Subject: New robot vacuum and mop for our home range

Hello,

We sell floor-care appliances to households with pets and mixed floors, and customers now ask for a robot vacuum cleaner that also mops. We expect to sell 40,000 a year. It has to find its way round several rooms, also in the dark.

It must turn round between chair legs 400 mm apart, pass under furniture with 110 mm of room, cross 20 mm door sills and travel at 0.25 m/s. Dry, it should weigh no more than 3.5 kg. We want 300 ml of dust, 250 ml of water, 4,000 Pa of suction and H13 filtering. One charge should last an hour at full suction, and recharging may take the night, up to 8 hours. Expect an hour of use a day for three years.

People will lean a hand on it (100 N) and tug at cords caught in its brushes (30 N). It must stop when lifted and at stairs. Dust and hair have to come out without tools.

It must fit the two docks that we already make, both 24 V, 1 A. The plain one has two sprung floor contacts, 86 mm apart. The emptying station has two sprung contacts, 101 mm apart and 63 mm above the floor, which meet the robot's tail. Its suction mouth is 39 mm wide and 30 mm high, starts 23.5 mm above the floor and meets the robot 28 degrees to the left of its tail.

The factory cost should stay under 110 euros, with tooling spread over three years. Our maker is an appliance factory with pressing, die casting, machining, plastic and rubber moulding, painting and board assembly, and the usual suppliers of motors, batteries and sensors.

Regards,
Product manager, floor care

**Design reasoning**

**What the brief asks of the machine**

With water and dust the robot weighs about 3.45 kg, or 34 N. If the caster carried nothing, each drive wheel would take 17 N. That is the worst case for the drives. A hand adds 100 N from above, and a cord pulls the roller down with 30 N. An hour at full suction sizes the battery, and the cost aim decides how many driven axes there are.

**Round body, wheels on its diameter**

A square nose cleans corners better. But if its corners must turn within 400 mm, and lie as far ahead as they lie to the side, it can be only 283 mm wide. The two wheel tubs alone span 297 mm, with a 168 mm suction mouth between them. A round body of 348 mm with its axle near the centre turns almost in its own outline, so it wins. Two side brushes reach 50 mm past the rim for the edges.

A camera would keep the height near 80 mm, but it needs light. A laser scanner works in the dark; mapping several rooms is to be tested. Its turret brings the height to 97.5 mm, which the 110 mm limit allows. The scanner is bought, as is the fan.

**Bin at the tail, roller between the wheels**

A bin lifted out of the top would compete with the turret for the middle, and the station's mouth would need a duct to reach it. A bin that slides out to the rear has the emptying port in its own wall. The port is on the left, so dust takes the left side and water the right. The battery lies ahead of the roller, low down, and balances the bin.

**Wheel arms**

Each wheel hangs on an arm 54.5 mm long, which is also its gear case. The motor sits on the pivot, so its lead hardly moves. Three stages give 54/12 × 48/12 × 38/12 = 57 to 1, and 4,600 rpm becomes about 80 rpm, or 0.29 m/s on a 35 mm tyre. The rated 0.17 N m is 1.4 W at the wheel from a 3 W motor. Climbing a 20 mm edge takes 17 N × 31.6 mm = 0.54 N m, against a peak of 0.6.

A tension spring of 0.425 N/mm, stretched by 29.4 mm, presses the tyre down with 12.5 × 29.5 / 54.4 = 6.8 N. The wheel drops 25 mm when the robot is lifted, and the arm's lug then presses a switch by 1.5 mm; it trips at 0.8. The output runs in a ball bearing and a journal in the lid. The lid is glass-filled nylon, because it carries the spring's pull for years.

**Roller deck and side brushes**

A fixed roller would lose the floor in dips and dig into carpet. This one rides on a deck that swings 4 degrees each way, about 3 mm at the roller. An 11 W motor drives it at 9.2 to 1, so 1,200 rpm, and its 0.05 N m takes 6.3 W. Bristles and soft blades form a V whose ends touch first, which moves dirt to the throat in the middle. Two wires across the mouth help to keep cords out.

The deck's pins lie in slots that reach 6 mm below them, and rest on posts of the bottom cover. A 30 N tug may bow the cover, but the pins stay in their slots.

The side brushes turn at 7,900 / 49.3 = 160 rpm. Their 0.03 N m is 0.5 W from a 1.5 W motor.

**Air and water**

A 50 mm impeller at 28,000 rpm has a tip speed of 73 m/s. Air density times that squared is 6,400 Pa, so 4,000 Pa needs a pressure coefficient of 0.63. The fan is brushless, since brushes would wear quickly at that speed. Air passes the bin, a foam filter and an H13 cartridge before it reaches the fan.

Spinning mop pads would scrub harder, but they need two more drives. The cost aim rules them out, so a cloth on a clipped plate is dragged along. A water pump would put a wet joint between the removable tank and the electronics. A small air pump presses the water out instead, and that joint carries only air.

**Battery, board and leads**

Fan, roller, wheels, brushes, scanner and electronics take about 50 W together, or 60 W with every motor at its rating. Four cells would hold 37 Wh. Eight hold 14.4 V × 5.2 Ah = 75 Wh. The dock gives 24 W, and charging at 1.2 A to 16.8 V puts up to 20 W of it into the cells.

One board lies in the front half, with sockets round its edge. Leads run over the tunnel, with slack at the arms and the deck. The floor sensors and charging pads are fixed to the chassis, so the bottom cover carries no lead.

**Materials and processes at 40,000 a year**

This volume pays for moulds, and moulding gives bosses, hooks and bearing seats at no extra step. Shells and housings are ABS with walls of about 2 mm, mostly 0.6 to 1 degree of draft and rounded inside corners. Windows are dark polycarbonate and gears are acetal, most of them on steel pins. The roller drive's case is glass-filled nylon, because it holds a hot motor and the gear centres.

The roller's core is sawn from extruded tube: 1 degree of draft from both ends would take 1.4 mm off a 2 mm wall. Seals are die-cut foam or moulded rubber. To save cost, all five geared motors carry the same brass pinion, and the side and roller drives share a cluster gear.

**Assembly and service**

The arms, drives, deck and bin are built on the bench. The chassis starts on its back for the sensors and pads. Upright, it takes the arms, drives, fan, board, bin, bay roof, scanner and top, then the bumper. On its back again it takes the deck, battery and cover, and last the roller, guard, side brushes and mop.

The owner removes the bin, hatch, filters, guard and roller by hand. The battery lies behind eight cover screws, after the mop and side brushes are off.

**Verdict on each target**

- Turning room: met. The stiff outline sweeps about 356 mm; the brushes' tips bend.
- Height: met, 97.5 mm. Dry mass: met, 3.1 kg of 3.5.
- Speed: met at 14.4 V, 0.29 m/s for 0.25. At 12 V, nearly flat, it just misses: a faster winding must be worked out.
- Sills: missed for a square edge. The cover's nose clears only about 17 mm. Bevelled 20 mm sills are to be tested, since grip may run out before torque. The bumper's skirt, the cover's nose and the ramp ahead of the caster must all reach above 20 mm, which also lifts the chassis plate there. Even then a square edge, met head on, asks the tyres for a grip of 31.6 / (35 - 20) = 2.1, about twice what rubber gives; whether their blocks hook over it is to be tested. A grip of 1 would need a tyre radius of 68 mm, too tall here: the blocks must be deeper, or the buyer must say if bevelled sills are enough.
- Dust and water: estimated at 304 and 258 ml, a thin margin, to be tested by filling.
- Suction: the fan is rated at 4,000 Pa; what reaches the mouth is to be tested.
- Filtering: the cartridge is H13; leakage round it is to be tested.
- Run time: met with a new battery, about 75 minutes at 60 W; to be tested as it ages. Recharging: met, 4.3 hours plus the taper, of 8 allowed.
- Three years of use: to be tested. The brushed roller motor and about 1,100 charges are the doubts. The motor must be rated for 1,100 hours or go brushless. An hour at 60 W needs 80% of the pack, which common cells keep for about 500 full cycles, not the 880 due: longer-lived cells or a spare pack must be chosen.
- Hand load: the turret's cap sees about 10 MPa. With the hand straight over a wheel, the housing's edge presses on the stop of the arm's lid, 22 mm above the pivot, with (117 × 54.4 - 12.5 × 29.5) / 22 = 273 N. The stop is 8 mm wide, and a rib makes its root, 8 mm below that edge, 3.6 mm thick: it sees 273 × 8 / (3.6 × 8² / 6) = 57 MPa. Without the rib the root would be 1.8 mm thick and see 114 MPa, and moist glass-filled nylon breaks at 100 to 120 MPa. The stops, the wheel housings and the tunnel roof under the frame's props are to be tested.
- A 30 N tug: the cover is estimated to bow by under 3 mm, to be tested, as are the guard's latches and the side brushes.
- Lifting and stairs: the switches and six cliff sensors are in place. The front pair sees an edge 24 mm before a trailing caster, but only 10 mm before one that still points forward, so stopping is to be tested. After each start, reverse or spin the controller must keep to 0.1 m/s for 100 mm, which isn't in the model yet: those 10 mm would then last 100 ms, not 34. No sensor watches the caster, but in 14 times its 7 mm trail it should swing round, which is to be tested.
- Dust and hair out without tools: met for the bin and the main roller; missed for hair wound under the side brushes or round the caster, which are held by screws. Both must clip in instead, and let go by hand only above the 30 N of a tugged cord. The caster's roller, now held by a pressed pin, must also come out of its fork by hand.
- Docks: met, with pads 86 mm apart, tail contacts 101 mm apart, 59 to 66 mm up, and the port where the mouth meets it. The flap's seat behind it opens only 29 by 18.5 mm: emptying is to be tested, and the seat widened if dust stays.
- Cost: not costed. Parts, labour and tooling over 120,000 machines must be summed against 110 euros. Bought scanner and fan, shared gears, brushed motors and the passive mop serve it.

Some points stay open. The mop doesn't lift, so its plate must come off before carpets are cleaned. The bin's finger pocket is reached only with the mop off. The buyer has yet to be asked about both. The two front looms share one type of plug, and only length and place tell them apart, so one needs a differently keyed plug.

I have yet to work the changes named above, from the faster winding to the keyed plug, into the model below. All hold up its release, and so does the test of the slow start at stairs, which comes first.

design.py (build123d, millimetres) builds the pieces and their assembly, and ends with product, the parts list, where each made piece names the folder of its shop programs. Its other words: bodies: what moves as one, the first standing still; joins: how the copies of a body hold; joints: a tree, each at 0 in the pose drawn; stops: copies that meet at the end of a range; couples: gears, screws, belts and cables; followers: pushed along until they touch; rolls: how it runs on the floor; springs: their two ends; cables: drawn only; order: each copy with the way it comes from, and how far; show: about six seconds of the product at work; along: threaded on before the wire is fixed; bends: pressed aside as the other moves; limbs: a latch, tab or flap that bends as part of its piece; yearly: how many are made in a year; spec: the ratings, loads, sizes and flows of such a product; drives: what moves each axis; tools: tool points with their payload. Part 1 of 4:

FILE: design.py
"""Round robot vacuum and mop with a laser turret. The nose points to -x, the robot's left side to -y."""
from math import acos, asin, cos, degrees, hypot, pi, radians, sin, tan

from build123d import *

LEFT, RIGHT = SIDES = (-1, 1)
WALL, DRAFT, RIB_DRAFT, PLAY = 2.0, 1.0, 0.6, 0.3
BLEND, RIB_BLEND = WALL / 2, 0.5  # inside corners between walls, and at the roots of ribs and bosses
SHUT_DRAFT = 3  # the edges of windows in which the mould's halves shut on each other
BOSS, PILOT, CLEAR = 6.5, 2.2, 3.2  # for 2.9 thread-forming screws
SMALL_BOSS, SMALL_PILOT, SMALL_CLEAR = 4.6, 1.7, 2.4  # for 2.2 thread-forming screws
TOWER_D = 9.2

# Skin
SKIRT_Z, SHOULDER_Z, RIM_Z = 18.5, 73, 79.5
FLANK_R, BUMPER_R, SHOULDER_R, RIM_R = 173.5, 174, 172.5, 166
BUMPER_END_X, FLANK_START_X, TONGUE_Y = 7.5, 13.5, 166
LIP_R, LIP_Z, LIP_ANGLE = 176, 27, 74  # angles run from the nose
FRAME_Z, FRAME_R = 73.5, 158.5
FRAME_TOP = FRAME_Z + WALL
DISC_R, DISC_Z, DISC_T, RING_R = 156.5, 79, 2.3, 53.5
TURRET_R, COLLAR_R, COLLAR_Z, CAP_Z, TOP_Z = 37, 39, 81.5, 89.5, 97.5
TURRET_POSTS, TURRET_SCREW_R = 4, 36
DISC_PEG, DISC_HOOKS, TURRET_PROP = (0, 110), [(-110, 80), (-8, 147), (50, 135), (136, 16)], (33.6, 14)
KEY_X, KEY_LENGTH, KEY_WIDTH, KEY_PITCH = -113, 43, 18, 22
KEY_ROCK, KEY_TRAVEL, KEY_PRELOAD, KEY_RELIEF = 3.8, 1, 0.2, 0.9  # the switch ends the stroke, with 0.4 in hand
KEY_Z = FRAME_TOP + 1.3
BAND_T, PANE_T = 1.5, 1.0
OVAL_ANGLE, OVAL_Z, OVAL_W, OVAL_H = 78, 47, 17, 30
VENT_Z, VENT_PITCH, VENT_H, VENT_END = 48.5, 7, 2, 135.4
# row from the middle, the start of its blind groove, and its open slots, in degrees
VENT_ROWS = [(0, 101.6, [(109.6, 116.2), (117.3, 123.8), (124.9, 131.4)]),
             (1, 104.4, [(111.6, 118.6), (122.5, 130)]),
             (2, 106.2, [(113.1, 119), (123, 128.4)])]
BIN_OPENING_Y, BIN_OPENING_Z = 113.6, 71.5

# Underside
BELLY_Z, BELLY_R, BELLY_SLOPE = 11, 120, 0.15
COVER_R, COVER_NOSE_R = 171, 163.5
STRIP_Z, STRIP_T, STRIP_R, STRIP_SCREW_R, STRIP_SCREW_ANGLES = 19.2, 1.5, 165.3, 168.6, (12.5, 40.5, 54.5, 85.5)
CLIFFS = [(20.5, 155), (57.5, 157), (109.5, 157)]  # angle, radius; the middle pair stands clear of the arm
CLIFF_L, CLIFF_W, CLIFF_PEG, CLIFF_SOCKET = 25, 10, 15.5, 6
PAD_X, PAD_Y, PAD_W, PAD_Z, PAD_RISE, PAD_SCREW, STRIP_METAL, TAB_END = -121, 43, 18, 10.8, 7.8, 14, 0.4, 3.5
PAD_FOOT, TERMINAL_T = PAD_Z + PAD_RISE, 0.6
CARPET_AT, CARPET_D, CARPET_BODY, CARPET_TURN = (-122, -64), 8, 11, 135
COVER_SCREWS = [(-129, 80), (-45, 70), (64, 131), (112, 119)]
LABEL_X, LABEL_W, LABEL_L, LABEL_T, LABEL_CORNER = -44, 39, 97, 0.3, 5
DOME_AT, DOME_R, DOME_Z = (-83, 90.5), 130, 8.7

# Chassis
PLATE_Z, PLATE_D, PLATE_NOSE_D = 21, 341, 331
PLATE_TOP = PLATE_Z + WALL
BUMPER_TRAVEL, GUIDE_ANGLE, GUIDE_R, GUIDE_D, LEDGE_Z, STRIP_BOSS = 4, 44.6, 156, 4.5, 27.5, 5.2
BUMPER_FLOAT, GUIDE_FLANK, BUMP_ANGLE, BUMP_GAP = 2, 35, STRIP_SCREW_ANGLES[2], 0.3  # it also floats sideways, and each switch faces its own shoulder
BUMP_STROKE = BUMPER_TRAVEL * cos(radians(BUMP_ANGLE))
BUMPER_SPRING_Y, BUMPER_SPRING_Z, BUMPER_SPRING_X, BUMPER_SPRING_L = 22, 35.5, -167.5, 17.5
BATTERY_X, BATTERY_Z, BATTERY_W, BATTERY_L, BATTERY_ROOF = -74, 14.7, 37, 134, 55.5  # eight 18650 cells
PLUG_X, PLUG_W, PLUG_L, PLUG_T, PLUG_PITCH, BATTERY_EXIT, BATTERY_RISER = -43, 11.5, 26, 5.2, 3.5, -27, 32  # an MR30 pair under the plate
TUNNEL_X0, TUNNEL_X1, TUNNEL_Y, ROOF_Z = -37.5, 61.7, 103.8, 59.5
ROOF_TOP = ROOF_Z + WALL
BOARD_X0, BOARD_X1, BOARD_Y, BOARD_Z, BOARD_T = -132, -46, 54, 59, 1.6
BOARD_TOP = BOARD_Z + BOARD_T
BOARD_FRONT_SCREW, BOARD_REAR_SCREW = (-124, 44), (-66, 32)
# its sockets: on the front edge by y, on both side edges by x, on the rear edge by y
FRONT_SOCKET, BRUSH_SOCKET, FLANK_SOCKET, WHEEL_SOCKET, BATTERY_SOCKET = 16, -95.5, -84.5, -69.5, -54
ROLLER_SOCKET, FAN_SOCKET, REAR_SOCKETS, SCANNER_SOCKET, SPEAKER_SOCKET, PUMP_SOCKET = -47, -33, (-18, 23), -6, 4, 12
FRAME_SEAT_Z, FRAME_FRONT_SCREW, FRAME_MID_SCREWS, FRAME_REAR_SCREW = 69, (-139, 32), [(-26, 93), (28, 93)], (146, 28)
ROOF_FRONT_SCREW, ROOF_REAR_SCREW = (54, 45), (108, 101)
CARRIER_Z, CARRIER_SCREW, LASER_ANGLE, LASER_R = 39, (-149, 38), 21, 156
CARRIER_TOP = CARRIER_Z + WALL
BUMP_SWITCH_AT, SWITCH_T, SWITCH_HOLE, SWITCH_PITCH, SWITCH_REACH = (-128.5, 88), 5.8, 3.25, 5.08, 7.2
SWITCH_TRAVEL, SWITCH_PRESS = 2.7, 1.5  # it trips at 0.8; a dropped wheel presses it by 1.5, the bumper by 2
FRONT_RECEIVER_X, REAR_RECEIVER_X, REAR_RECEIVER_Z, RECEIVER_EYE, RECEIVER_LUG = -150.5, 156, 64, 15, 2
WALL_SENSOR_SCREW, WALL_SENSOR_Z = (-17.5, 155), 46
SCANNER_Z, SCANNER_SCREWS, SCANNER_MOTOR_Y = 63, [(-24, 31), (30, 26)], 50
FAN_AT, FAN_TURN, FAN_R, FAN_FOOT, FAN_Z, FAN_TOP, FAN_INLET = (73, -121), 8, 28.5, 31.4, 38, 57.8, 26
SPEAKER_AT, SPEAKER_Z, SPEAKER_LUG = (78, 122), 32, 18
PUMP_AT, PUMP_LUG, AIR_PORT = (118, 74), 12, (74, 74)
GASKET_T, BIN_GASKET_T, FAN_RING_GAP = 2.4, 2.2, 1.7  # the foam is squeezed to 1.5 on the bin, and to 1.7 on the fan
PAD_LEAD, CARPET_LEAD, ROLLER_LEAD, LEAD_HOLE = (PAD_X + PAD_SCREW, 26), (-133, -53), (-28.5, -47), 8
RADIO_AT, ANTENNA_AT = (-110.2, -31), (85, 14)
DUCT_TOP = 71
CONTACT_ANGLE, CONTACT_R, CONTACT_Z, CONTACT_W, CONTACT_H, CONTACT_SCREW = 163, 173.2, 66, 14, 6.6, 9

# Gears: module, teeth of the pinion, teeth of the wheel
STAGE_1, STAGE_2, STAGE_3 = (0.5, 12, 54), (0.6, 12, 48), (0.8, 12, 38)
SIDE_STAGE, IDLER_STAGE, ROLLER_STAGE = (0.5, 12, 44), (0.5, 12, 48), (0.5, 48, 30)
SHIFT, BACKLASH, PIN_D, SQUARE, GRIP = 0.3, 0.08, 2, 5.4, 0.99  # a gear's pin is shut in at both ends, and gripped by one per cent
PIN_SLACK = 0.5  # takes up the scatter of two pins' distance between a case and its lid
FIRST_GEAR_W, SECOND_GEAR_W, IDLER_W, CLUSTER_W, GEAR_WEB = 3, 3.5, 3, 2.5, 1.6
GATE_R, GATE_ROOM, JOURNAL_L = 3.4, 0.6, 2  # a gate's vestige rubs on nothing: it lies on a sunken web, or has room left for it
KNURL = 0.2  # what a knurl adds to the diameter of a pin that is not shut in
BEARING_SEAT, BEARING_BORE, LAND = 8.1, 15.9, 2.5  # both press on a 688 bearing over a land without draft; shoulders shut it in
CASE_WALL, LAYER_1, LAYER_2, LAYER_3 = 1.8, 2.6, 6.1, 10.1
MOTOR_D, MOTOR_L, MOTOR_SCREW, PINION_Z, PINION_L, PINION_BORE = 24.4, 30.8, 8.5, 2.2, 4, 2.03  # size 370 can; the pinion is bonded to its 2 mm shaft
PINION_LEAD, MOTOR_TAB = 0.3, 9
ROLLER_MOTOR_D, ROLLER_MOTOR_L, ROLLER_MOTOR_SCREW, ROLLER_MOTOR_BOSS, ROLLER_PLUG = 27.7, 37.8, 8, 10, (-8, 3)  # size 385 can, with a socket on its tail


def centres(stage):
    return stage[0] * (stage[1] + stage[2]) / 2


# Wheel arms
TYRE_R, TYRE_W, TYRE_BLOCKS, RIM_D, AXLE_X = 35, 20, 20, 60, 2
ARM_Y, PIVOT_Z, ARM_DROP, ARM_DEPTH, LUG_R, LUG_W = 126.5, 39, 28, 15.6, 29.5, 8  # the wheel drops 25 mm
PIN_1 = centres(STAGE_1)
PIN_2 = PIN_1 + centres(STAGE_2)
ARM_L = PIN_2 + centres(STAGE_3)
ARM_TILT = asin((PIVOT_Z - TYRE_R) / ARM_L)
PIVOT_X = AXLE_X - ARM_L * cos(ARM_TILT)
ARM_HULL = [(0, 12.2), (PIN_1, 14.6), (ARM_L, 16.6)]
ARM_EARS = [(26, 17.4), (26, -17.4), (ARM_L + 18.9, 0)]
WHEEL_Z, SLEEVE_D, TRUNNION_D = -21.5, 28.4, 8
TUB_X0, TUB_X1, TUB_Y0, TUB_Y1, HOUSING_TOP = -70, 41.5, 101.6, 148.7, 61
HOUSING_SCREWS = [(-74.5, 110), (-4, 153.2), (33, 153.2)]
WHEEL_SPRING_Y, WHEEL_SPRING_L, SPRING_PEG_D, SPRING_POST_D = 133.2, 73, 3.6, 4  # the length is inside the hooks
WHEEL_SPRING_X = PIVOT_X - SPRING_PEG_D / 2
PEG_ROOT_Z, PEG_TIP_Z = ARM_DEPTH - 2.4, WHEEL_SPRING_Y - ARM_Y - 3
BARB_D, BARB_T, BARB_REACH = 3, 1.6, 2.8  # a barb keeps the hook on the arm's peg


def dropped_lug(z):
    """Where the rear face of the arm's lug passes this height when the wheel hangs free."""
    return PIVOT_X + (z - PIVOT_Z) * tan(radians(ARM_DROP)) + LUG_W / 2 / cos(radians(ARM_DROP))


DROP_SWITCH_AT = (dropped_lug(HOUSING_TOP + SWITCH_T - 1.4) + SWITCH_REACH - SWITCH_PRESS, 143.4)

# Side brushes
BRUSH_X, BRUSH_Y, BRUSH_R, BRUSH_ARM_R, BRUSH_ARMS, HUB_R = -96, 105, 84, 40, 3, 13
SIDE_PITCH, SIDE_ANGLE, SIDE_TOP, SIDE_DEPTH, SIDE_R, SIDE_EAR, SIDE_LAYER = centres(SIDE_STAGE), 62, 37, 12.2, 12, 17, 3
SIDE_L, SIDE_EAR_T = 3 * SIDE_PITCH, 2
BRUSH_TOOTH = 360 / SIDE_STAGE[2]
BRUSH_PHASE = 90 - SIDE_ANGLE + BRUSH_TOOTH  # a flat of the square faces the first arm
BRUSH_SEAT_Z, HUB_WAIST, HUB_TOP, BRUSH_ARM_W, BRUSH_RING = 6.5, 5.5, 13, 5, (4.8, 7)
TUFT = [(BRUSH_ARM_R - 5, 5, 2.8, 1.5), (BRUSH_ARM_R + 1, 4, 3, 1.5), (60, 1.9, 5, 1.8), (BRUSH_R, 1, 8.5, 2)]  # radius, z, width, height

# Roller and its deck
ROLLER_X, ROLLER_R, ROLLER_L, SLEEVE_R, ROLLER_ROWS, ROLLER_TWIST, WIRE_Y = 27, 19.5, 158, 11, 3, 55, 28
CORE_D, ROW_END, ROLLER_TILT, SOCKET_DEPTH, CAP_L = 18, 3, 8, 4.2, 6.6
DECK_PIVOT_Z, DECK_FLOAT, DECK_Y, DECK_Z, HOOD_R, DECK_ARMS_Y, DECK_DEPTH = 38, 4, 87, 8.1, 23, (-30, 70), 10.2
DECK_PIN_D, DECK_EYE, DECK_SLOT = 3, 4, 6  # the arms reach ahead of their pins, and the hangers' slots below them
DECK_HANGERS, DECK_POSTS = ([y + way * apart for y in DECK_ARMS_Y for way in SIDES] for apart in (3.3, 5.8))
IDLER_PIN, IDLER_Z = SIDE_PITCH + centres(IDLER_STAGE), LAYER_1 + SIDE_LAYER
DECK_L = IDLER_PIN + centres(ROLLER_STAGE)
DECK_TILT = asin((DECK_PIVOT_Z - ROLLER_R) / DECK_L)
DECK_PIVOT_X = ROLLER_X - DECK_L * cos(DECK_TILT)
DECK_HULL = [(0, 12.2), (IDLER_PIN, 13.2), (DECK_L, 9.2)]
DECK_EARS = [(-5, -13.6), (12, 15), (DECK_L + 9.6, 6.4)]
DECK_CASE_SCREWS = [(15, 46), (42, 42)]  # x and z
THROAT_X, THROAT_Y, THROAT_Z0, THROAT_Z1 = 53.5, 28, 31.5, 43.5
LIP_L, LIP_FLARE, LIP_T = 9, 40, 1.1  # the throat's seal
GUARD_X0, GUARD_X1, GUARD_Y, GUARD_Z, MOUTH_X0, MOUTH_X1, MOUTH_Y = 0.7, 75, 98, 6, 9, 45, 84
LATCH_X, LATCH_Y, GUARD_HOOK_Y, DECK_OPENING_X = 66, 40, 56, -2.5
WIRE_D, WIRE_X0, WIRE_X1, WIRE_Z, WIRE_BEND, WIRE_TAIL = 1.2, 7.2, 46.4, 2.9, 2, 2.4

# Caster
CASTER_X, CASTER_WELL, CASTER_R, CASTER_TRAIL, CASTER_W, CASTER_WAIST, CASTER_TOP = -128, 46, 9, 7, 17, 15, 41

# Bin and tank
BIN_X0, BIN_STEP_X, BIN_Y, BIN_WING_X, BIN_WING_Y, BIN_R, BIN_TOP = 62, 94, 88, 119, 113, 172.6, 56
LID_TOP = BIN_TOP + WALL
BIN_NOSE_Z = 18.6  # its front face backs the throat's seal over the deck's whole float
PORT_ANGLE, PORT_W, PORT_Z0, PORT_Z1, PORT_SEAT_R = 152, 39, 23.5, 54, 162
FILTER_X0, FILTER_X1, FILTER_Y0, FILTER_Y1, FILTER_Z = 70, 128, -80, -36, 45
HATCH = [(68, -82, 3.8), (131, -82, 4), (153, -42, 4), (153, -15, 4), (108, -15, 8), (96, 30, 3), (68, 30, 3.8)]  # the dust room's opening
HATCH_T, HATCH_SEAT, HATCH_SEAT_Z, HATCH_RIM_Z, HATCH_SEAL_T, HATCH_CATCH_Z = 1.6, 2.4, 55.3, 53.8, 1.5, 46
HATCH_GRIP, HATCH_LEGS, HATCH_TONGUES = (82, 10), (76, 88.5), (84, 114)
RAIL_X0, RAIL_X1, RAIL_Y, RAIL_Z = 66, 115, BIN_Y + 2.6, BIN_TOP - 0.1  # the lid's edges slide on the bay's walls
PARTITION = [(BIN_X0 + 1, 39), (110, 39), (112, -9), (171, -9)]
FILL_AT, FILL_D, FEED_Y, CHANNEL_W, CHANNEL_DEPTH = (138, 52), 14, 14, 15, 2
CHANNEL_SEAL_W, CHANNEL_SEAL_T, CHANNEL_SEAL_WEB = 3, 2.8, 0.7
CHANNEL_MIDDLE = WALL + CHANNEL_DEPTH / 2
TANK_PLATE_X, OUTLET_X, OUTLET_Y, OUTLET_Z, VALVE_D, VALVE_FLANGE, VALVE_FLANGE_T = 97, 121, 77, 12.4, 5, 8, 1.2
TANK_SCREWS = [(111, 0), *[(x, side * y) for x, y in ((101, 71), (154, 40), (132, 97)) for side in SIDES]]
SCOOP_ANGLE, SCOOP_W, SCOOP_Z0, SCOOP_Z1, SCOOP_DEPTH = 163.5, 14, 27, 38, 2
GRIP_X0, GRIP_Y, GRIP_Z = 153, 30, 27
BIN_LATCH_X, BIN_LATCH_TRAVEL, BIN_LATCH_Z, KNOB_Z = 165.5, 2.8, 46, 51.5
LATCH_SPRING_Z, LATCH_SPRING_L = GRIP_Z + WALL, BIN_TOP - 2.5 - GRIP_Z - WALL

# Springs: outside diameter, wire, active coils, free length
WHEEL_SPRING, BUMPER_SPRING, LATCH_SPRING = (7, 0.8, 40, 43.6), (6, 0.4, 10, 24), (4.8, 0.45, 14, 33)

# Mop
MOP_X0, MOP_X1, MOP_Y, MOP_R, MOP_Z, CLOTH_T, TAPE_T = 66, 79.5, 143, 171, 4.7, 3.5, 0.6
HEM_W, HEM_T = 10, 3
MOP_HOOK, MOP_LAND_Z = (85, 118), 17.5
MOP_ROLLER_X, MOP_ROLLER_Z, MOP_ROLLER_R = 163, 3.5, 3  # it meets only thresholds, so that the cloth bears on the floor
MOP_TAPES = [(100, -95), (140, -45), (140, 45), (100, 95)]
CLOTH_Z = MOP_Z - 2 * TAPE_T - CLOTH_T

CUT, KEEP = Mode.SUBTRACT, Mode.INTERSECT
SIDE_VIEW = Plane((0, 0, 0), (1, 0, 0), (0, -1, 0))  # x and z, out toward -y
END_VIEW = Plane.YZ  # y and z, out toward +x


def both(*places):
    """Each place on the left and on the right."""
    return [(x, side * y) for x, y in places for side in SIDES]


def polar(angle, r, side=RIGHT):
    return (-r * cos(radians(angle)), side * r * sin(radians(angle)))


def outward(angle, r, side, z=0):
    """A place on the body's rim whose x axis points out."""
    return Location((*polar(angle, r, side), z), (0, 0, 180 - side * angle))


def facing(angle):
    """The plane through the body's axis that looks out through the left side at this angle."""
    return Plane((0, 0, 0), (sin(radians(angle)), -cos(radians(angle)), 0), (*polar(angle, 1, LEFT), 0))


def belly(r):
    return BELLY_Z + max(r - BELLY_R, 0) * BELLY_SLOPE


def cover_seat(place):
    """The height at which a screw head bears in the bottom cover."""
    return min(round(belly(hypot(*place)) + 2.4, 1), PLATE_Z - 1.6)


def tank_seat(place):
    """The height of a countersunk head's top in the tank's plate."""
    return round(belly(hypot(*place)) + 0.3, 1)


def arm_plane(side):
    """Origin on the pivot at the case's inboard face, x toward the axle, z outboard."""
    return Plane((PIVOT_X, side * ARM_Y, PIVOT_Z), (cos(ARM_TILT), 0, -sin(ARM_TILT)), (0, side, 0))


def side_plane(side):
    """Origin on the side motor's face, x toward the brush, z down."""
    way = Vector(cos(radians(SIDE_ANGLE)), side * sin(radians(SIDE_ANGLE)), 0)
    return Plane(Vector(BRUSH_X, side * BRUSH_Y, SIDE_TOP) - way * SIDE_L, way, (0, 0, -1))


DECK_PLANE = Plane((DECK_PIVOT_X, -DECK_Y, DECK_PIVOT_Z), (cos(DECK_TILT), 0, -sin(DECK_TILT)), (0, -1, 0))
SIDE_SCREWS = [tuple(side_plane(side).from_local_coords((SIDE_L / 2, way * SIDE_EAR, 0)))[:2] for side in SIDES for way in SIDES]
STRIP_SCREWS = both(*[polar(a, STRIP_SCREW_R) for a in STRIP_SCREW_ANGLES])
CLIFF_PLACES = [outward(a, r, side) for a, r in CLIFFS for side in SIDES]
BUMP_PLACES = [Location((BUMP_SWITCH_AT[0], side * BUMP_SWITCH_AT[1], 0), (0, 0, 180 - side * BUMP_ANGLE)) for side in SIDES]
OUTLETS = both((OUTLET_X, OUTLET_Y))
FRAME_SCREWS = both(FRAME_FRONT_SCREW, *FRAME_MID_SCREWS, FRAME_REAR_SCREW)
TURRET_SCREWS = both(polar(45, TURRET_SCREW_R), polar(135, TURRET_SCREW_R))
SPEAKER_SCREWS = [(SPEAKER_AT[0], SPEAKER_AT[1] + way * SPEAKER_LUG) for way in SIDES]
PUMP_SCREWS = [(PUMP_AT[0], PUMP_AT[1] + way * PUMP_LUG) for way in SIDES]
KEYS = [(KEY_X + way * KEY_PITCH / 2, 0) for way in SIDES]


# Sketches and features that many pieces share

def rect(x0, x1, y0, y1, r=0):
    with BuildSketch() as s:
        with Locations(((x0 + x1) / 2, (y0 + y1) / 2)):
            RectangleRounded(abs(x1 - x0), abs(y1 - y0), r) if r else Rectangle(abs(x1 - x0), abs(y1 - y0))
    return s.sketch


def pads(length, width, *places, r=0):
    with BuildSketch() as s:
        with Locations(*(places or [(0, 0)])):
            RectangleRounded(length, width, r) if r else Rectangle(length, width)
    return s.sketch


def disc(d, *places, bore=0):
    with BuildSketch() as s:
        with Locations(*(places or [(0, 0)])):
            Circle(d / 2)
            if bore:
                Circle(bore / 2, mode=CUT)
    return s.sketch


def slot(length, width, at=(0, 0), turn=0):
    with BuildSketch() as s:
        with Locations(at):
            SlotOverall(length, width, rotation=turn)
    return s.sketch


def outline(*points):
    """A polygon; a third number rounds that corner."""
    if sum(a[0] * b[1] - a[1] * b[0] for a, b in zip(points, points[1:] + points[:1])) < 0:
        points = points[::-1]
    with BuildSketch() as s:
        Polygon(*[p[:2] for p in points], align=None)
        for x, y, r in [p for p in points if len(p) == 3]:
            fillet(s.vertices().sort_by_distance((x, y, 0))[0], r)
    return s.sketch


def symmetric(*points):
    """A polygon from its half at +y."""
    return outline(*points, *[(p[0], -p[1], *p[2:]) for p in points[::-1] if p[1]])


def grown(sketch, by):
    return Face(sketch.wire().offset_2d(by)) if by else sketch.face()


def arc_band(r0, r1, angle):
    """A ring's sector, to this angle on each side of the nose."""
    return disc(2 * r1, bore=2 * r0) & symmetric((0, 0), polar(angle, 400), (-400, polar(angle, 400)[1]))


def hull(circles, grow=0):
    """A belt drawn round circles (x, radius) that stand in a row."""
    circles = [(x, r + grow) for x, r in circles]
    turns = [acos((a[1] - b[1]) / (b[0] - a[0])) for a, b in zip(circles, circles[1:])]
    on = lambda k, t: (circles[k][0] + circles[k][1] * cos(t), circles[k][1] * sin(t))
    with BuildSketch() as s:
        with BuildLine():
            ThreePointArc(on(0, turns[0]), on(0, pi), on(0, -turns[0]))
            for way in SIDES:
                for k, t in enumerate(turns):
                    Line(on(k, way * t), on(k + 1, way * t))
                    if k:
                        ThreePointArc(on(k, way * turns[k - 1]), on(k, way * (turns[k - 1] + t) / 2), on(k, way * t))
            ThreePointArc(on(-1, -turns[-1]), on(-1, 0), on(-1, turns[-1]))
        make_face()
    return s.sketch


def teeth(module, count, shift, gap_first=False):
    """A 20 degree involute wheel with a tooth, or a gap, on its x axis."""
    pressure = radians(20)
    pitch = module * count / 2
    base, tip, root = pitch * cos(pressure), pitch + module * (1 + shift), pitch - module * (1.25 - shift)
    half = lambda r: (pi / 2 + 2 * shift * tan(pressure) - BACKLASH) / count + tan(pressure) - pressure - tan(a := acos(min(base / r, 1))) + a
    at = lambda r, t: Vector(r * cos(t), r * sin(t))
    edges = []
    for k in range(count):
        t = (2 * k + gap_first) * pi / count
        up, down = ([at(r, t + way * half(r)) for r in (root, (root + tip) / 2, tip)] for way in SIDES)
        edges += [Edge.make_three_point_arc(*up), Edge.make_line(up[2], down[2]), Edge.make_three_point_arc(*down[::-1]),
                  Edge.make_line(down[0], at(root, t + 2 * pi / count - half(root)))]
    return Face(Wire(edges))


def level_edges(shape, z):
    return shape.edges().filter_by(lambda e: all(abs((e @ t).Z - z) < 1e-4 for t in (0, 0.4, 1)))


def coved(solid, z, radius, way=1):
    """The solid with a cove round its foot, where it stands on a level face, or hangs from one."""
    ground = Solid.extrude(Face.make_rect(800, 800, Plane.XY.offset(z)), (0, 0, -way * 2 * WALL))
    standing = solid.fuse(ground).solid()
    return standing.fillet(radius, [e for e in level_edges(standing, z) if e.length < 799]).cut(ground).solid()


def slab(sketch, z0, z1, draft=0, on=Plane.XY, root=0, tip=0):
    """The sketch extruded from z0 to z1, its sides leaning in by the draft on the way.
    root: the radius that blends it into the face that it stands on. tip: the radius round its far end."""
    way, solids = 1 if z1 > z0 else -1, []
    for face in sketch.faces():
        solid = Solid.extrude(face.moved(Pos(0, 0, z0)), (0, 0, z1 - z0))
        if draft:
            solid = solid.draft([f for f in solid.faces() if abs(f.normal_at().Z) < 0.5], Plane((0, 0, z0), z_dir=(0, 0, way)), draft)
        if tip:
            solid = solid.fillet(tip, level_edges(solid, z1))
        if root:
            solid = coved(solid, z0, root, way)
        solids.append(solid.moved(on.location))
    return Part(solids) if len(solids) > 1 else solids[0]


def rise(sketch, z0, z1, draft=0, on=Plane.XY, root=0, tip=0):
    add(slab(sketch, z0, z1, draft, on, root, tip))


def sink(sketch, z0, z1, draft=0, on=Plane.XY, tip=0):
    add(slab(sketch, z0, z1, draft, on, tip=tip), mode=CUT)


def sharp_edges(shape, inside=True):
    """Its sharp inside corners, or its sharp outside edges; creases under 30 degrees don't count."""
    sides, found = {}, []
    for face in shape.faces():
        for edge in face.edges():
            sides.setdefault(edge, []).append((face.normal_at(edge @ 0.5), edge.tangent_at(0.5)))
    for edge, ((normal, along), *others) in sides.items():
        if others and normal.get_angle(others[0][0]) > 30 and (normal.cross(others[0][0]).dot(along) < 0) == inside:
            found.append(edge)
    return ShapeList(found)


def turned(*points):
    """A profile (radius, z) revolved about z."""
    return Solid.revolve(Plane.XZ * outline(*points).face(), 360, Axis.Z)


def mirrored(shape):
    return shape.mirror(Plane.XZ)


def bosses(places, z0, z1, depth, d=BOSS, pilot=PILOT, root=0):
    """Screw bosses that stand from z0 to z1, with their pilot holes."""
    rise(disc(d, *places), z0, z1, RIB_DRAFT, root=root)
    sink(disc(pilot, *places), z1, z1 + (depth if z1 < z0 else -depth))


def small_bosses(places, z0, z1, depth, root=0):
    bosses(places, z0, z1, depth, SMALL_BOSS, SMALL_PILOT, root)


def towers(places, top, pilot=PILOT):
    """Tall screw posts on the chassis plate, cored from below."""
    bosses(places, PLATE_TOP, top, 9, TOWER_D, pilot, BLEND)
    sink(disc(TOWER_D - 3.6, *places), PLATE_Z, top - 11, RIB_DRAFT, tip=BLEND)


def arch(x, z, r, bottom):
    """A round-topped notch in side view, opening downward with draft."""
    lean = radians(DRAFT)
    foot = r / cos(lean) + (z - bottom) * tan(lean)
    left, right = ((x + way * r * cos(lean), z + r * sin(lean)) for way in SIDES)
    with BuildSketch() as s:
        with BuildLine():
            ThreePointArc(right, (x, z + r), left)
            Polyline(left, (x - foot, bottom), (x + foot, bottom), right)
        make_face()
    return s.sketch


def across(sketch, y0, y1, draft=0):
    """A side-view sketch (x, z) extruded from y0 to y1."""
    return slab(sketch, -y0, -y1, draft, SIDE_VIEW)


# The skin

def bumper_skin(inset=0):
    """The bumper's outer body, less the inset; its shoulder falls away toward the nose."""
    drum = turned((0, 10), (BUMPER_R + 0.2 - inset, 10), (SHOULDER_R - inset, SHOULDER_Z - 0.4 * inset), (RIM_R - 3 - 1.4 * inset, RIM_Z + 3), (0, RIM_Z + 3))
    return drum & Pos(4, 0, 0) * turned((0, 5), (188.5 - inset, 5), (170 - inset, 86), (0, 86))


def bumper_room():
    return bumper_skin(2.6) & turned((0, 0), (180, 0), (180, 73.9), (161.3, 76.4), (161.3, 90), (0, 90))


def before_gap():
    return slab(rect(-180, BUMPER_END_X + 0.5, -180, 180), SKIRT_Z, RIM_Z, RIB_DRAFT)


def band_outline():
    """Seen from the nose: y and z. It narrows to a round tip on each side, and its top edge sags."""
    half = [(133.6, 71.6, 2.9), (133.6, 65.2, 2.9), (113.5, 59.4, 13), (97.5, 31.5, 17)]
    return outline((0, 65.7, 2850), *half, *[(-y, z, r) for y, z, r in half[::-1]])


def pane_outline(side, grow=0):
    corners = [(82 + grow, 59 + grow, 2), (50 - grow, 59 + grow, 10 + grow), (41 - grow, 36 - grow, 2), (75 + grow, 36 - grow, 10 + grow)]
    return outline(*[(side * y, z, r) for y, z, r in corners])


def from_nose(sketch):
    return slab(sketch, -185, -90, on=END_VIEW)


def bumper_windows():
    """Behind the panes for the line lasers, and in the middle for the beacon receiver."""
    return [from_nose(s) for s in (pane_outline(LEFT, -2.5), pane_outline(RIGHT, -2.5), rect(-19, 19, 41, 52, 2))]


def oval_cutter():
    x = polar(OVAL_ANGLE, 171)[0]
    return (across(slot(OVAL_H, OVAL_W - 0.4, (x, OVAL_Z), 90), -160, -180)
            + slab(slot(OVAL_H + 8, OVAL_W + 8, (0, OVAL_Z), 90), 175.5, 171.4, 45, facing(OVAL_ANGLE)))


def make_bumper():
    with BuildPart() as p:
        add(bumper_skin())
        lip_end = polar(LIP_ANGLE, LIP_R)[0]
        add(turned((172, SKIRT_Z), (LIP_R, SKIRT_Z), (LIP_R - 0.15, LIP_Z - 1.5), (172, LIP_Z + 1.2))
            & across(outline((-180, SKIRT_Z - 1), (lip_end + 0.3, SKIRT_Z - 1), (lip_end, LIP_Z + 0.4, 5), (-180, LIP_Z + 0.4)), -180, 180))
        add(before_gap(), mode=KEEP)
        add(bumper_room(), mode=CUT)
        ends = END_VIEW.to_local_coords((bumper_room() & Face.make_rect(400, 400, END_VIEW)).face())
        sink(Face(ends.outer_wire().offset_2d(-0.13, Kind.INTERSECTION)), -6, 9, -2 * DRAFT, END_VIEW)  # the inside flares at both ends
        add(turned((0, 77), (161.3, 77), (164.3, RIM_Z + 0.3), (0, RIM_Z + 0.3)), mode=CUT)
        # bosses for the strip, and ledges that ride on the chassis
        rise(disc(STRIP_BOSS, *STRIP_SCREWS), LEDGE_Z, STRIP_Z + STRIP_T, RIB_DRAFT)
        rise(pads(4, 3.6, *[outward(a, 170.6, side) for a in STRIP_SCREW_ANGLES for side in SIDES]), LEDGE_Z, STRIP_Z + STRIP_T, RIB_DRAFT)
        sink(disc(SMALL_PILOT, *STRIP_SCREWS), STRIP_Z, LEDGE_Z - 1)
        rise(pads(14, 3, outward(0, 165, LEFT)) + pads(12, 3, *[outward(77, 166, side) for side in SIDES]), LEDGE_Z, PLATE_TOP + 0.2, RIB_DRAFT)
        # spring seats, and ribs that press the switches
        seats = [(side * BUMPER_SPRING_Y, BUMPER_SPRING_Z) for side in SIDES]
        rise(disc(6.6, *seats), -170.8, BUMPER_SPRING_X, DRAFT, END_VIEW)
        rise(disc(3.8, *seats), BUMPER_SPRING_X, BUMPER_SPRING_X + 4, DRAFT, END_VIEW)
        rib = slab(pads(8, 2.6, (BUMP_SWITCH_AT[1] + 7.3, CARRIER_TOP + SWITCH_T / 2)), -147, -131, DRAFT, END_VIEW)
        rib &= BUMP_PLACES[1] * slab(rect(SWITCH_REACH + BUMP_GAP, 40, -30, 30), CARRIER_Z, 50) & bumper_skin(1)
        add([rib, mirrored(rib)])
        add(from_nose(band_outline()) - bumper_skin(BAND_T), mode=CUT)
        add([*bumper_windows(), oval_cutter(), mirrored(oval_cutter())], mode=CUT)
    return p.part


def make_front_band():
    with BuildPart() as p:
        add(bumper_skin() - bumper_skin(BAND_T - 0.05))
        add(from_nose(Face(band_outline().wire().offset_2d(-0.15))), mode=KEEP)
        add([from_nose(pane_outline(side)) for side in SIDES], mode=CUT)
    return p.part


def make_left_pane():
    with BuildPart() as p:
        add(bumper_skin(BAND_T - PANE_T - 0.1) - bumper_skin(BAND_T - 0.05))
        add(from_nose(pane_outline(LEFT, -0.4)), mode=KEEP)
    return p.part


def make_right_pane():
    return mirrored(make_left_pane())


def make_side_window():
    """A dark cup behind the oval opening; z runs out through the bumper."""
    with BuildPart() as p:
        rise(slot(OVAL_H + 2.6, OVAL_W + 2.6, turn=90), 4.4, 0, DRAFT)
        rise(slot(OVAL_H + 7, OVAL_W + 7, turn=90), 2.4, 5.2)
        sink(slot(OVAL_H, OVAL_W, turn=90), 5.2, 1.2, DRAFT)
        add(side_window_place(LEFT).inverse() * bumper_skin(2.65), mode=KEEP)
    return p.part


def side_window_place(side):
    """Upright against the bumper's drafted wall."""
    return outward(OVAL_ANGLE, 166.5, side, OVAL_Z) * Rot(0, 90, 0) * Rot(0, 0, 90)


def strip_recesses():
    """A groove at the nose, and a shallow recess beside each forward cliff sensor."""
    beside = pads(12, CLIFF_L, *[outward(a, STRIP_R, side) for a, _ in CLIFFS[:2] for side in SIDES]) & disc(2 * STRIP_R + 2.2)
    return slab(arc_band(166.6, 169, 5) + beside, STRIP_Z, STRIP_Z + 0.5)


def make_bumper_strip():
    with BuildPart() as p:
        rise(disc(2 * 171.1, bore=2 * STRIP_R) & rect(-180, BUMPER_END_X - 1, -180, 180), STRIP_Z, STRIP_Z + STRIP_T)
        for side in SIDES:  # tabs under the chassis; their roots reach past a screw
            corners = [(-3.2, GUIDE_R - 4), (3.6, GUIDE_R - 4), (4, STRIP_SCREW_R), (-8, STRIP_SCREW_R)]
            rise(outline(*[polar(GUIDE_ANGLE + turn, r, side) for turn, r in corners]), STRIP_Z, STRIP_Z + STRIP_T)
        rise(disc(GUIDE_D, *both(polar(GUIDE_ANGLE, GUIDE_R))), STRIP_Z + STRIP_T, PLATE_TOP - 0.2)
        gaps = pads(8, STRIP_BOSS + 1.4, *[outward(a, STRIP_SCREW_R, side) for a in STRIP_SCREW_ANGLES for side in SIDES])
        rise(arc_band(168.4, 170.8, STRIP_SCREW_ANGLES[-1]) - gaps, STRIP_Z + STRIP_T, PLATE_TOP, DRAFT)  # ribs from screw to screw
        sink(disc(SMALL_CLEAR, *STRIP_SCREWS), STRIP_Z, PLATE_Z)
        sink(rect(-180, -170.7, -20, 20), STRIP_Z, PLATE_TOP)  # a flat keeps the gate's vestige off the bumper
        add(strip_recesses(), mode=CUT)
    return p.part


def vent_sketches():
    """The open slots and the shallow grooves of the left flank, seen from the side."""
    u = lambda angle: polar(angle, FLANK_R)[0]

    def bar(u0, u1, z, h, lean0, lean1):
        return outline((u0 - lean0 * h / 2, z - h / 2), (u1 - lean1 * h / 2, z - h / 2), (u1 + lean1 * h / 2, z + h / 2), (u0 + lean0 * h / 2, z + h / 2))

    slots, grooves = [], []
    for row, start, spans in VENT_ROWS:
        for way in SIDES if row else [1]:
            z, lean = VENT_Z + way * row * VENT_PITCH, way * 0.8 * bool(row)
            leans = [(lean, lean), (-lean, -lean)] if row == 2 else [(lean, -lean), (lean, -lean), (0, 0)]
            slots += [bar(u(a), u(b), z, VENT_H, *ends) for (a, b), ends in zip(spans, leans)]
            grooves += [bar(u(a) - 0.9, u(b) + 0.9, z, VENT_H + 2, *ends) for (a, b), ends in zip(spans, leans)]
            grooves += [bar(u(start), u(spans[0][0]) - 2.4, z, VENT_H + 2, lean, lean), bar(u(spans[-1][1]) + 2.4, u(VENT_END), z, VENT_H + 2, -lean, 0)]
    for way in SIDES:
        z = VENT_Z + way * 1.5 * VENT_PITCH
        slots.append(bar(u(120.7) - 1.1, u(120.7) + 1.1, z, 6.6, -way * 0.75, -way * 0.75))
    return slots, grooves


def flank_skin(inset=0):
    return turned((0, SKIRT_Z - 1), (FLANK_R - inset, SKIRT_Z - 1), (SHOULDER_R - inset, SHOULDER_Z), (0, SHOULDER_Z))


def vent_cutters():
    slots, grooves = vent_sketches()
    return Part([across(s, -110, -180) for s in slots]) - flank_skin(2.6), Part([across(s, -110, -180) for s in grooves]) - flank_skin(1)


def bin_opening():
    return slab(outline((-BIN_OPENING_Y - 0.6, 10), (BIN_OPENING_Y + 0.6, 10), (BIN_OPENING_Y, BIN_OPENING_Z, 3), (-BIN_OPENING_Y, BIN_OPENING_Z, 3)), 120, 180, on=END_VIEW)


def frame_room():
    return turned((0, 10), (FLANK_R - 2.05, 10), (SHOULDER_R - 2.2, SHOULDER_Z - 0.9, BLEND), (RIM_R - 1.1, RIM_Z - 2.1, BLEND), (FRAME_R + 1, FRAME_Z), (0, FRAME_Z))


def shell_body(inset=0):
    return turned((0, SKIRT_Z), (FLANK_R - inset, SKIRT_Z), (SHOULDER_R - inset, SHOULDER_Z - inset / 2), (RIM_R - inset / 2, RIM_Z - inset),
                  (RIM_R - 2.2, RIM_Z - inset), (FRAME_R, FRAME_TOP - inset), (0, FRAME_TOP - inset))


def behind_gap():
    return slab(rect(FLANK_START_X - 0.3, 190, -190, 190), SKIRT_Z, RIM_Z + 1, RIB_DRAFT)


def tongues():
    """They close the gaps behind the bumper's ends."""
    return pads(FLANK_START_X + 0.5, 2.4, *both((FLANK_START_X / 2 + 1.25, TONGUE_Y)))


def make_top_frame():
    with BuildPart() as p:
        add(shell_body())
        add(frame_room(), mode=CUT)
        for side in SIDES:  # a web carries each tongue, and closes the end of the hollow rim
            for y, foot in ((164.8, 26), (FRAME_R - 3, FRAME_Z)):
                add(slab(rect(FLANK_START_X - 1, FLANK_START_X + 3, side * y, side * 174), RIM_Z, foot, RIB_DRAFT) & shell_body(1))
        add(behind_gap(), mode=KEEP)
        rise(disc(2 * FRAME_R - 0.2), FRAME_Z, FRAME_TOP)
        rise(tongues(), 72, 26, RIB_DRAFT)
        add(bin_opening(), mode=CUT)
        for cutter in vent_cutters():
            add([cutter, mirrored(cutter)], mode=CUT)
        # screw wells, room for the rocker's ends, the scanner's opening and the keys' guides
        rise(disc(10.4, *FRAME_SCREWS), FRAME_Z, FRAME_SEAT_Z, DRAFT, root=BLEND)
        sink(disc(6.8, *FRAME_SCREWS), FRAME_TOP, FRAME_SEAT_Z + WALL, DRAFT)
        sink(disc(CLEAR, *FRAME_SCREWS), FRAME_SEAT_Z, FRAME_TOP)
        sink(slot(KEY_LENGTH + 2, KEY_WIDTH + 2, (KEY_X, 0)) - pads(KEY_PITCH - 8, 30, (KEY_X, 0)), FRAME_TOP, FRAME_TOP - KEY_RELIEF)
        sink(disc(66) + disc(SMALL_CLEAR, *TURRET_SCREWS) + disc(5, *KEYS), FRAME_Z, FRAME_TOP)
        # the disc's pegs, and a springy bar between two slots for each of its hooks; posts that hold the drop switches down
        sink(disc(4.3, *both(DISC_PEG)), FRAME_Z, FRAME_TOP)
        sink(pads(34, 1.8, *both(*[(x, y + u) for x, y in DISC_HOOKS for u in (-0.8, 2.6)])), FRAME_Z, FRAME_TOP)
        rise(pads(2, 8, *both((DROP_SWITCH_AT[0] - 2, DROP_SWITCH_AT[1]))), FRAME_Z, HOUSING_TOP + SWITCH_T + 0.1, DRAFT)
    return p.part


def make_top_disc():
    with BuildPart() as p:
        under = DISC_Z - DISC_T
        add(turned((COLLAR_R + 0.3, under), (DISC_R - 2, under), (DISC_R - 2, FRAME_TOP + 0.1), (DISC_R, FRAME_TOP + 0.1), (DISC_R - 0.06, DISC_Z, 1.6),
                   (RING_R, DISC_Z), (RING_R - 1.2, DISC_Z + 1), (COLLAR_R + 0.3, DISC_Z + 1)))
        rise(disc(120, bore=117.6) + disc(180, bore=177.6) + disc(284, bore=281.6), under, FRAME_TOP + 0.1)  # ribs that lie on the frame
        rise(disc(4, *both(DISC_PEG)), under, FRAME_Z + 0.2, DRAFT)
        hook = [(-1.5, under), (0.8, under), (0.8, FRAME_TOP + 0.1), (0, FRAME_TOP + 0.1), (0, FRAME_Z + 0.1), (0.7, FRAME_Z - 0.9), (0.7, FRAME_Z - 1.2), (-0.2, FRAME_Z - 2.6), (-1.4, FRAME_Z - 2.6)]
        for x, y in both(*DISC_HOOKS):  # their ramps let go when the rim is prised up
            add(slab(outline(*[(y + u * y / abs(y), z) for u, z in hook]), x - 5, x + 5, on=END_VIEW) & slab(pads(8, 10, (x, y)), under, 70, DRAFT))
        sink(slot(KEY_LENGTH + 0.8, KEY_WIDTH + 0.8, (KEY_X, 0)), under, DISC_Z)
        sink(pads(2.2, KEY_WIDTH + 7, (KEY_X, 0)), under, KEY_Z + PLAY)  # for the rocker's pivots
    return p.part

def make_key_strip():
    """A rocker: one end starts and stops the robot, the other sends it home."""
    with BuildPart() as p:
        rise(slot(KEY_LENGTH, KEY_WIDTH), KEY_Z, DISC_Z + 0.3, DRAFT)
        fillet(p.edges().group_by(Axis.Z)[-1], 0.5)
        rise(pads(1.6, 4.4, *both((0, KEY_WIDTH / 2 + 0.8))), FRAME_TOP + 0.05, KEY_Z)  # pivots
        rise(disc(3.2, *[(x - KEY_X, y) for x, y in KEYS]), KEY_Z, BOARD_TOP + 5 - KEY_PRELOAD, RIB_DRAFT)  # plungers
    return p.part


def make_turret_guard():
    with BuildPart() as p:
        add(turned((32.6, FRAME_TOP), (COLLAR_R, FRAME_TOP), (COLLAR_R - 0.1, COLLAR_Z - 1), (COLLAR_R - 1.2, COLLAR_Z), (32.7, COLLAR_Z)))
        sink(disc(2 * COLLAR_R - 3.2, bore=68.4), FRAME_TOP, COLLAR_Z - 1.8, DRAFT)
        small_bosses(TURRET_SCREWS, COLLAR_Z - 1.5, FRAME_TOP, 5)
        with PolarLocations(0, TURRET_POSTS):
            rise(rect(33, TURRET_R - 0.1, -1.5, 1.5), COLLAR_Z, CAP_Z, DRAFT)
            rise(rect(33.2, TURRET_R - 2.15, -1.3, 1.3), CAP_Z, CAP_Z + 2.5)
    return p.part


def make_turret_cap():
    with BuildPart() as p:
        add(turned((0, TOP_Z), (TURRET_R - 3.4, TOP_Z), (TURRET_R - 0.1, TOP_Z - 3.6), (TURRET_R, CAP_Z), (TURRET_R - WALL, CAP_Z),
                   (TURRET_R - 2.1, TOP_Z - 4.4, WALL), (TURRET_R - 4.3, TOP_Z - WALL, WALL), (0, TOP_Z - WALL)))
    return p.part


def belly_body(lift=0):
    """All that lies above the underside, raised by lift."""
    return turned((0, BELLY_Z + lift), (BELLY_R, BELLY_Z + lift), (180, belly(180) + lift), (180, 70), (0, 70))


def domed_belly(lift=0):
    dome = Solid.make_sphere(DOME_R - lift, angle1=-90, angle2=-68)
    return belly_body(lift).fuse(*[Pos(x, y, DOME_Z + DOME_R) * dome for x, y in both(DOME_AT)])


def bin_outline(grow=0):
    return symmetric((BIN_X0 - grow, BIN_Y + grow, 4 + grow), (BIN_WING_X - 0.7 * grow, BIN_Y + grow), (127.5 - 0.7 * grow, BIN_WING_Y + grow), (190, BIN_WING_Y + grow))


def behind_bumper(d, half_width):
    """A disc that leaves the bumper its stroke and its float."""
    return disc(d, (BUMPER_TRAVEL, 0)) & rect(-180, 180, BUMPER_FLOAT - half_width, half_width - BUMPER_FLOAT)


def wheel_well(side):
    return outline(*[(x, side * y, 2) for x, y in [(-42.5, 104), (39, 104), (39, 126), (27, 126), (27, 146.5), (-56, 146.5), (-56, 126), (-42.5, 126)]])


def label_outline(grow=0):
    """One corner is cut off, so that it goes on the right way round."""
    x0, x1, y, r = LABEL_X - LABEL_W / 2 - grow, LABEL_X + LABEL_W / 2 + grow, LABEL_L / 2 + grow, LABEL_CORNER + grow
    return outline((x0, r - y), (x0 + r, -y), (x1, -y, r), (x1, y, r), (x0, y, r))


def make_rating_label():
    return sheet(label_outline(), LABEL_T)


def make_bottom_cover():
    with BuildPart() as p:
        add(domed_belly() - domed_belly(WALL))
        inside = domed_belly(WALL / 2)
        rise(pads(PAD_W + 7, PAD_W + 7, *both((PAD_X, PAD_Y)), r=3), PAD_Z + 2.9, PAD_Z)
        add(slab(pads(PAD_W + 7, PAD_W + 7, *both((PAD_X, PAD_Y)), r=3), PAD_Z + 2.9, 16) - belly_body(1))
        for place in both(*COVER_SCREWS):
            rise(disc(9.6, place), belly(hypot(*place)) + 1, cover_seat(place) + 1.6, DRAFT)
        rise(pads(15, 12, *both(MOP_HOOK)), MOP_LAND_Z - 2.9, MOP_LAND_Z)
        for side in SIDES:  # guides for the mop
            add(across(outline((66, 16.4), (76, BELLY_Z), (93, BELLY_Z), (93.2, 19.2)), side * 135.5, side * 138.5) & slab(rect(60, 99, side * 135.5, side * 138), 19.5, 10, DRAFT))
        add(slab(disc(CASTER_WELL + 3.6, (CASTER_X, 0)), 11, PLATE_Z - 0.2, DRAFT) & belly_body(1))
        add(slab(pads(76, 1.8, *both((-14, 147.5))), 14, PLATE_Z - 0.1, RIB_DRAFT) & inside)  # ribs beside the wheel wells
        # pads under the cliff sensors, and posts under the ends of the deck's pins
        add([slab(pads(3, 4, place * Pos(0, way * CLIFF_PEG)), PLATE_Z - 1.5, 12, DRAFT) & inside for place in CLIFF_PLACES for way in SIDES])
        rise(pads(9, 2.2, *[(DECK_PIVOT_X, y) for y in DECK_POSTS]), BELLY_Z + WALL, DECK_PIVOT_Z - 1.6, RIB_DRAFT)
        add(slab(behind_bumper(2 * COVER_NOSE_R, STRIP_R - PLAY) + (disc(2 * COVER_R) & rect(FLANK_START_X, 180, -180, 180)), 5, 40), mode=KEEP)
        openings = [bin_outline(0.6) & rect(BIN_STEP_X - 0.5, 200, -130, 130), rect(DECK_OPENING_X, GUARD_X1 + 3, -101.8, GUARD_Y + 1.5, 2), *map(wheel_well, SIDES),
                    disc(2 * HUB_R + 2, *both((BRUSH_X, BRUSH_Y))), pads(PAD_W + 0.6, PAD_W + 0.6, *both((PAD_X, PAD_Y))), disc(CARPET_D + 0.3, CARPET_AT),
                    pads(CLIFF_W + 4.4, CLIFF_L + 0.4, *[place * Pos(2, 0) for place in CLIFF_PLACES[:4]]), pads(CLIFF_W + 0.4, CLIFF_L + 0.4, *CLIFF_PLACES[4:]),
                    pads(8.6, 3.4, *both(MOP_HOOK)), disc(CLEAR, *both(*COVER_SCREWS))]
        add([slab(s, 5, PLATE_Z) for s in openings], mode=CUT)
        sink(disc(CASTER_WELL, (CASTER_X, 0)), 10, PLATE_Z, DRAFT)
        for place in both(*COVER_SCREWS):
            sink(disc(6.6, place), 10, cover_seat(place), DRAFT)
        sink(pads(13, 3.4, *both((MOP_HOOK[0], MOP_HOOK[1] - 4.5))), 10, MOP_LAND_Z - 2.9)
        sink(label_outline(0.5), BELLY_Z, BELLY_Z + LABEL_T)
    return p.part


# The chassis and what is fixed to it

def throat_notch():
    return slab(rect(TUNNEL_X1 - 6, TUNNEL_X1 + 3, -THROAT_Y - 9, THROAT_Y + 9), PLATE_Z - 1, ROOF_Z - WALL, SHUT_DRAFT)


def tunnel_outline(inset=0):
    """Its rear corners are cut off to clear the fan and the speaker."""
    corners = [(TUNNEL_X1 - inset, BIN_Y + 1 - 0.4 * inset), (46 - 0.4 * inset, TUNNEL_Y - inset), (TUNNEL_X0 + inset, TUNNEL_Y - inset)]
    return symmetric(*[(x, y, 4 - inset) for x, y in corners])


def tub_outline(side, grow=0):
    return rect(TUB_X0 - grow, TUB_X1 + grow, side * (TUB_Y0 - grow), side * (TUB_Y1 + grow), 5 + grow)


def pivot_bores(side):
    """The seats of the arm's motor sleeve and of its trunnion."""
    at = (PIVOT_X, PIVOT_Z)
    return [across(disc(SLEEVE_D + 0.3, at), side * (TUB_Y0 - 1), side * (TUB_Y0 + 3.4)), across(disc(TRUNNION_D + 0.3, at), side * (TUB_Y1 - 3.4), side * (TUB_Y1 + 1))]
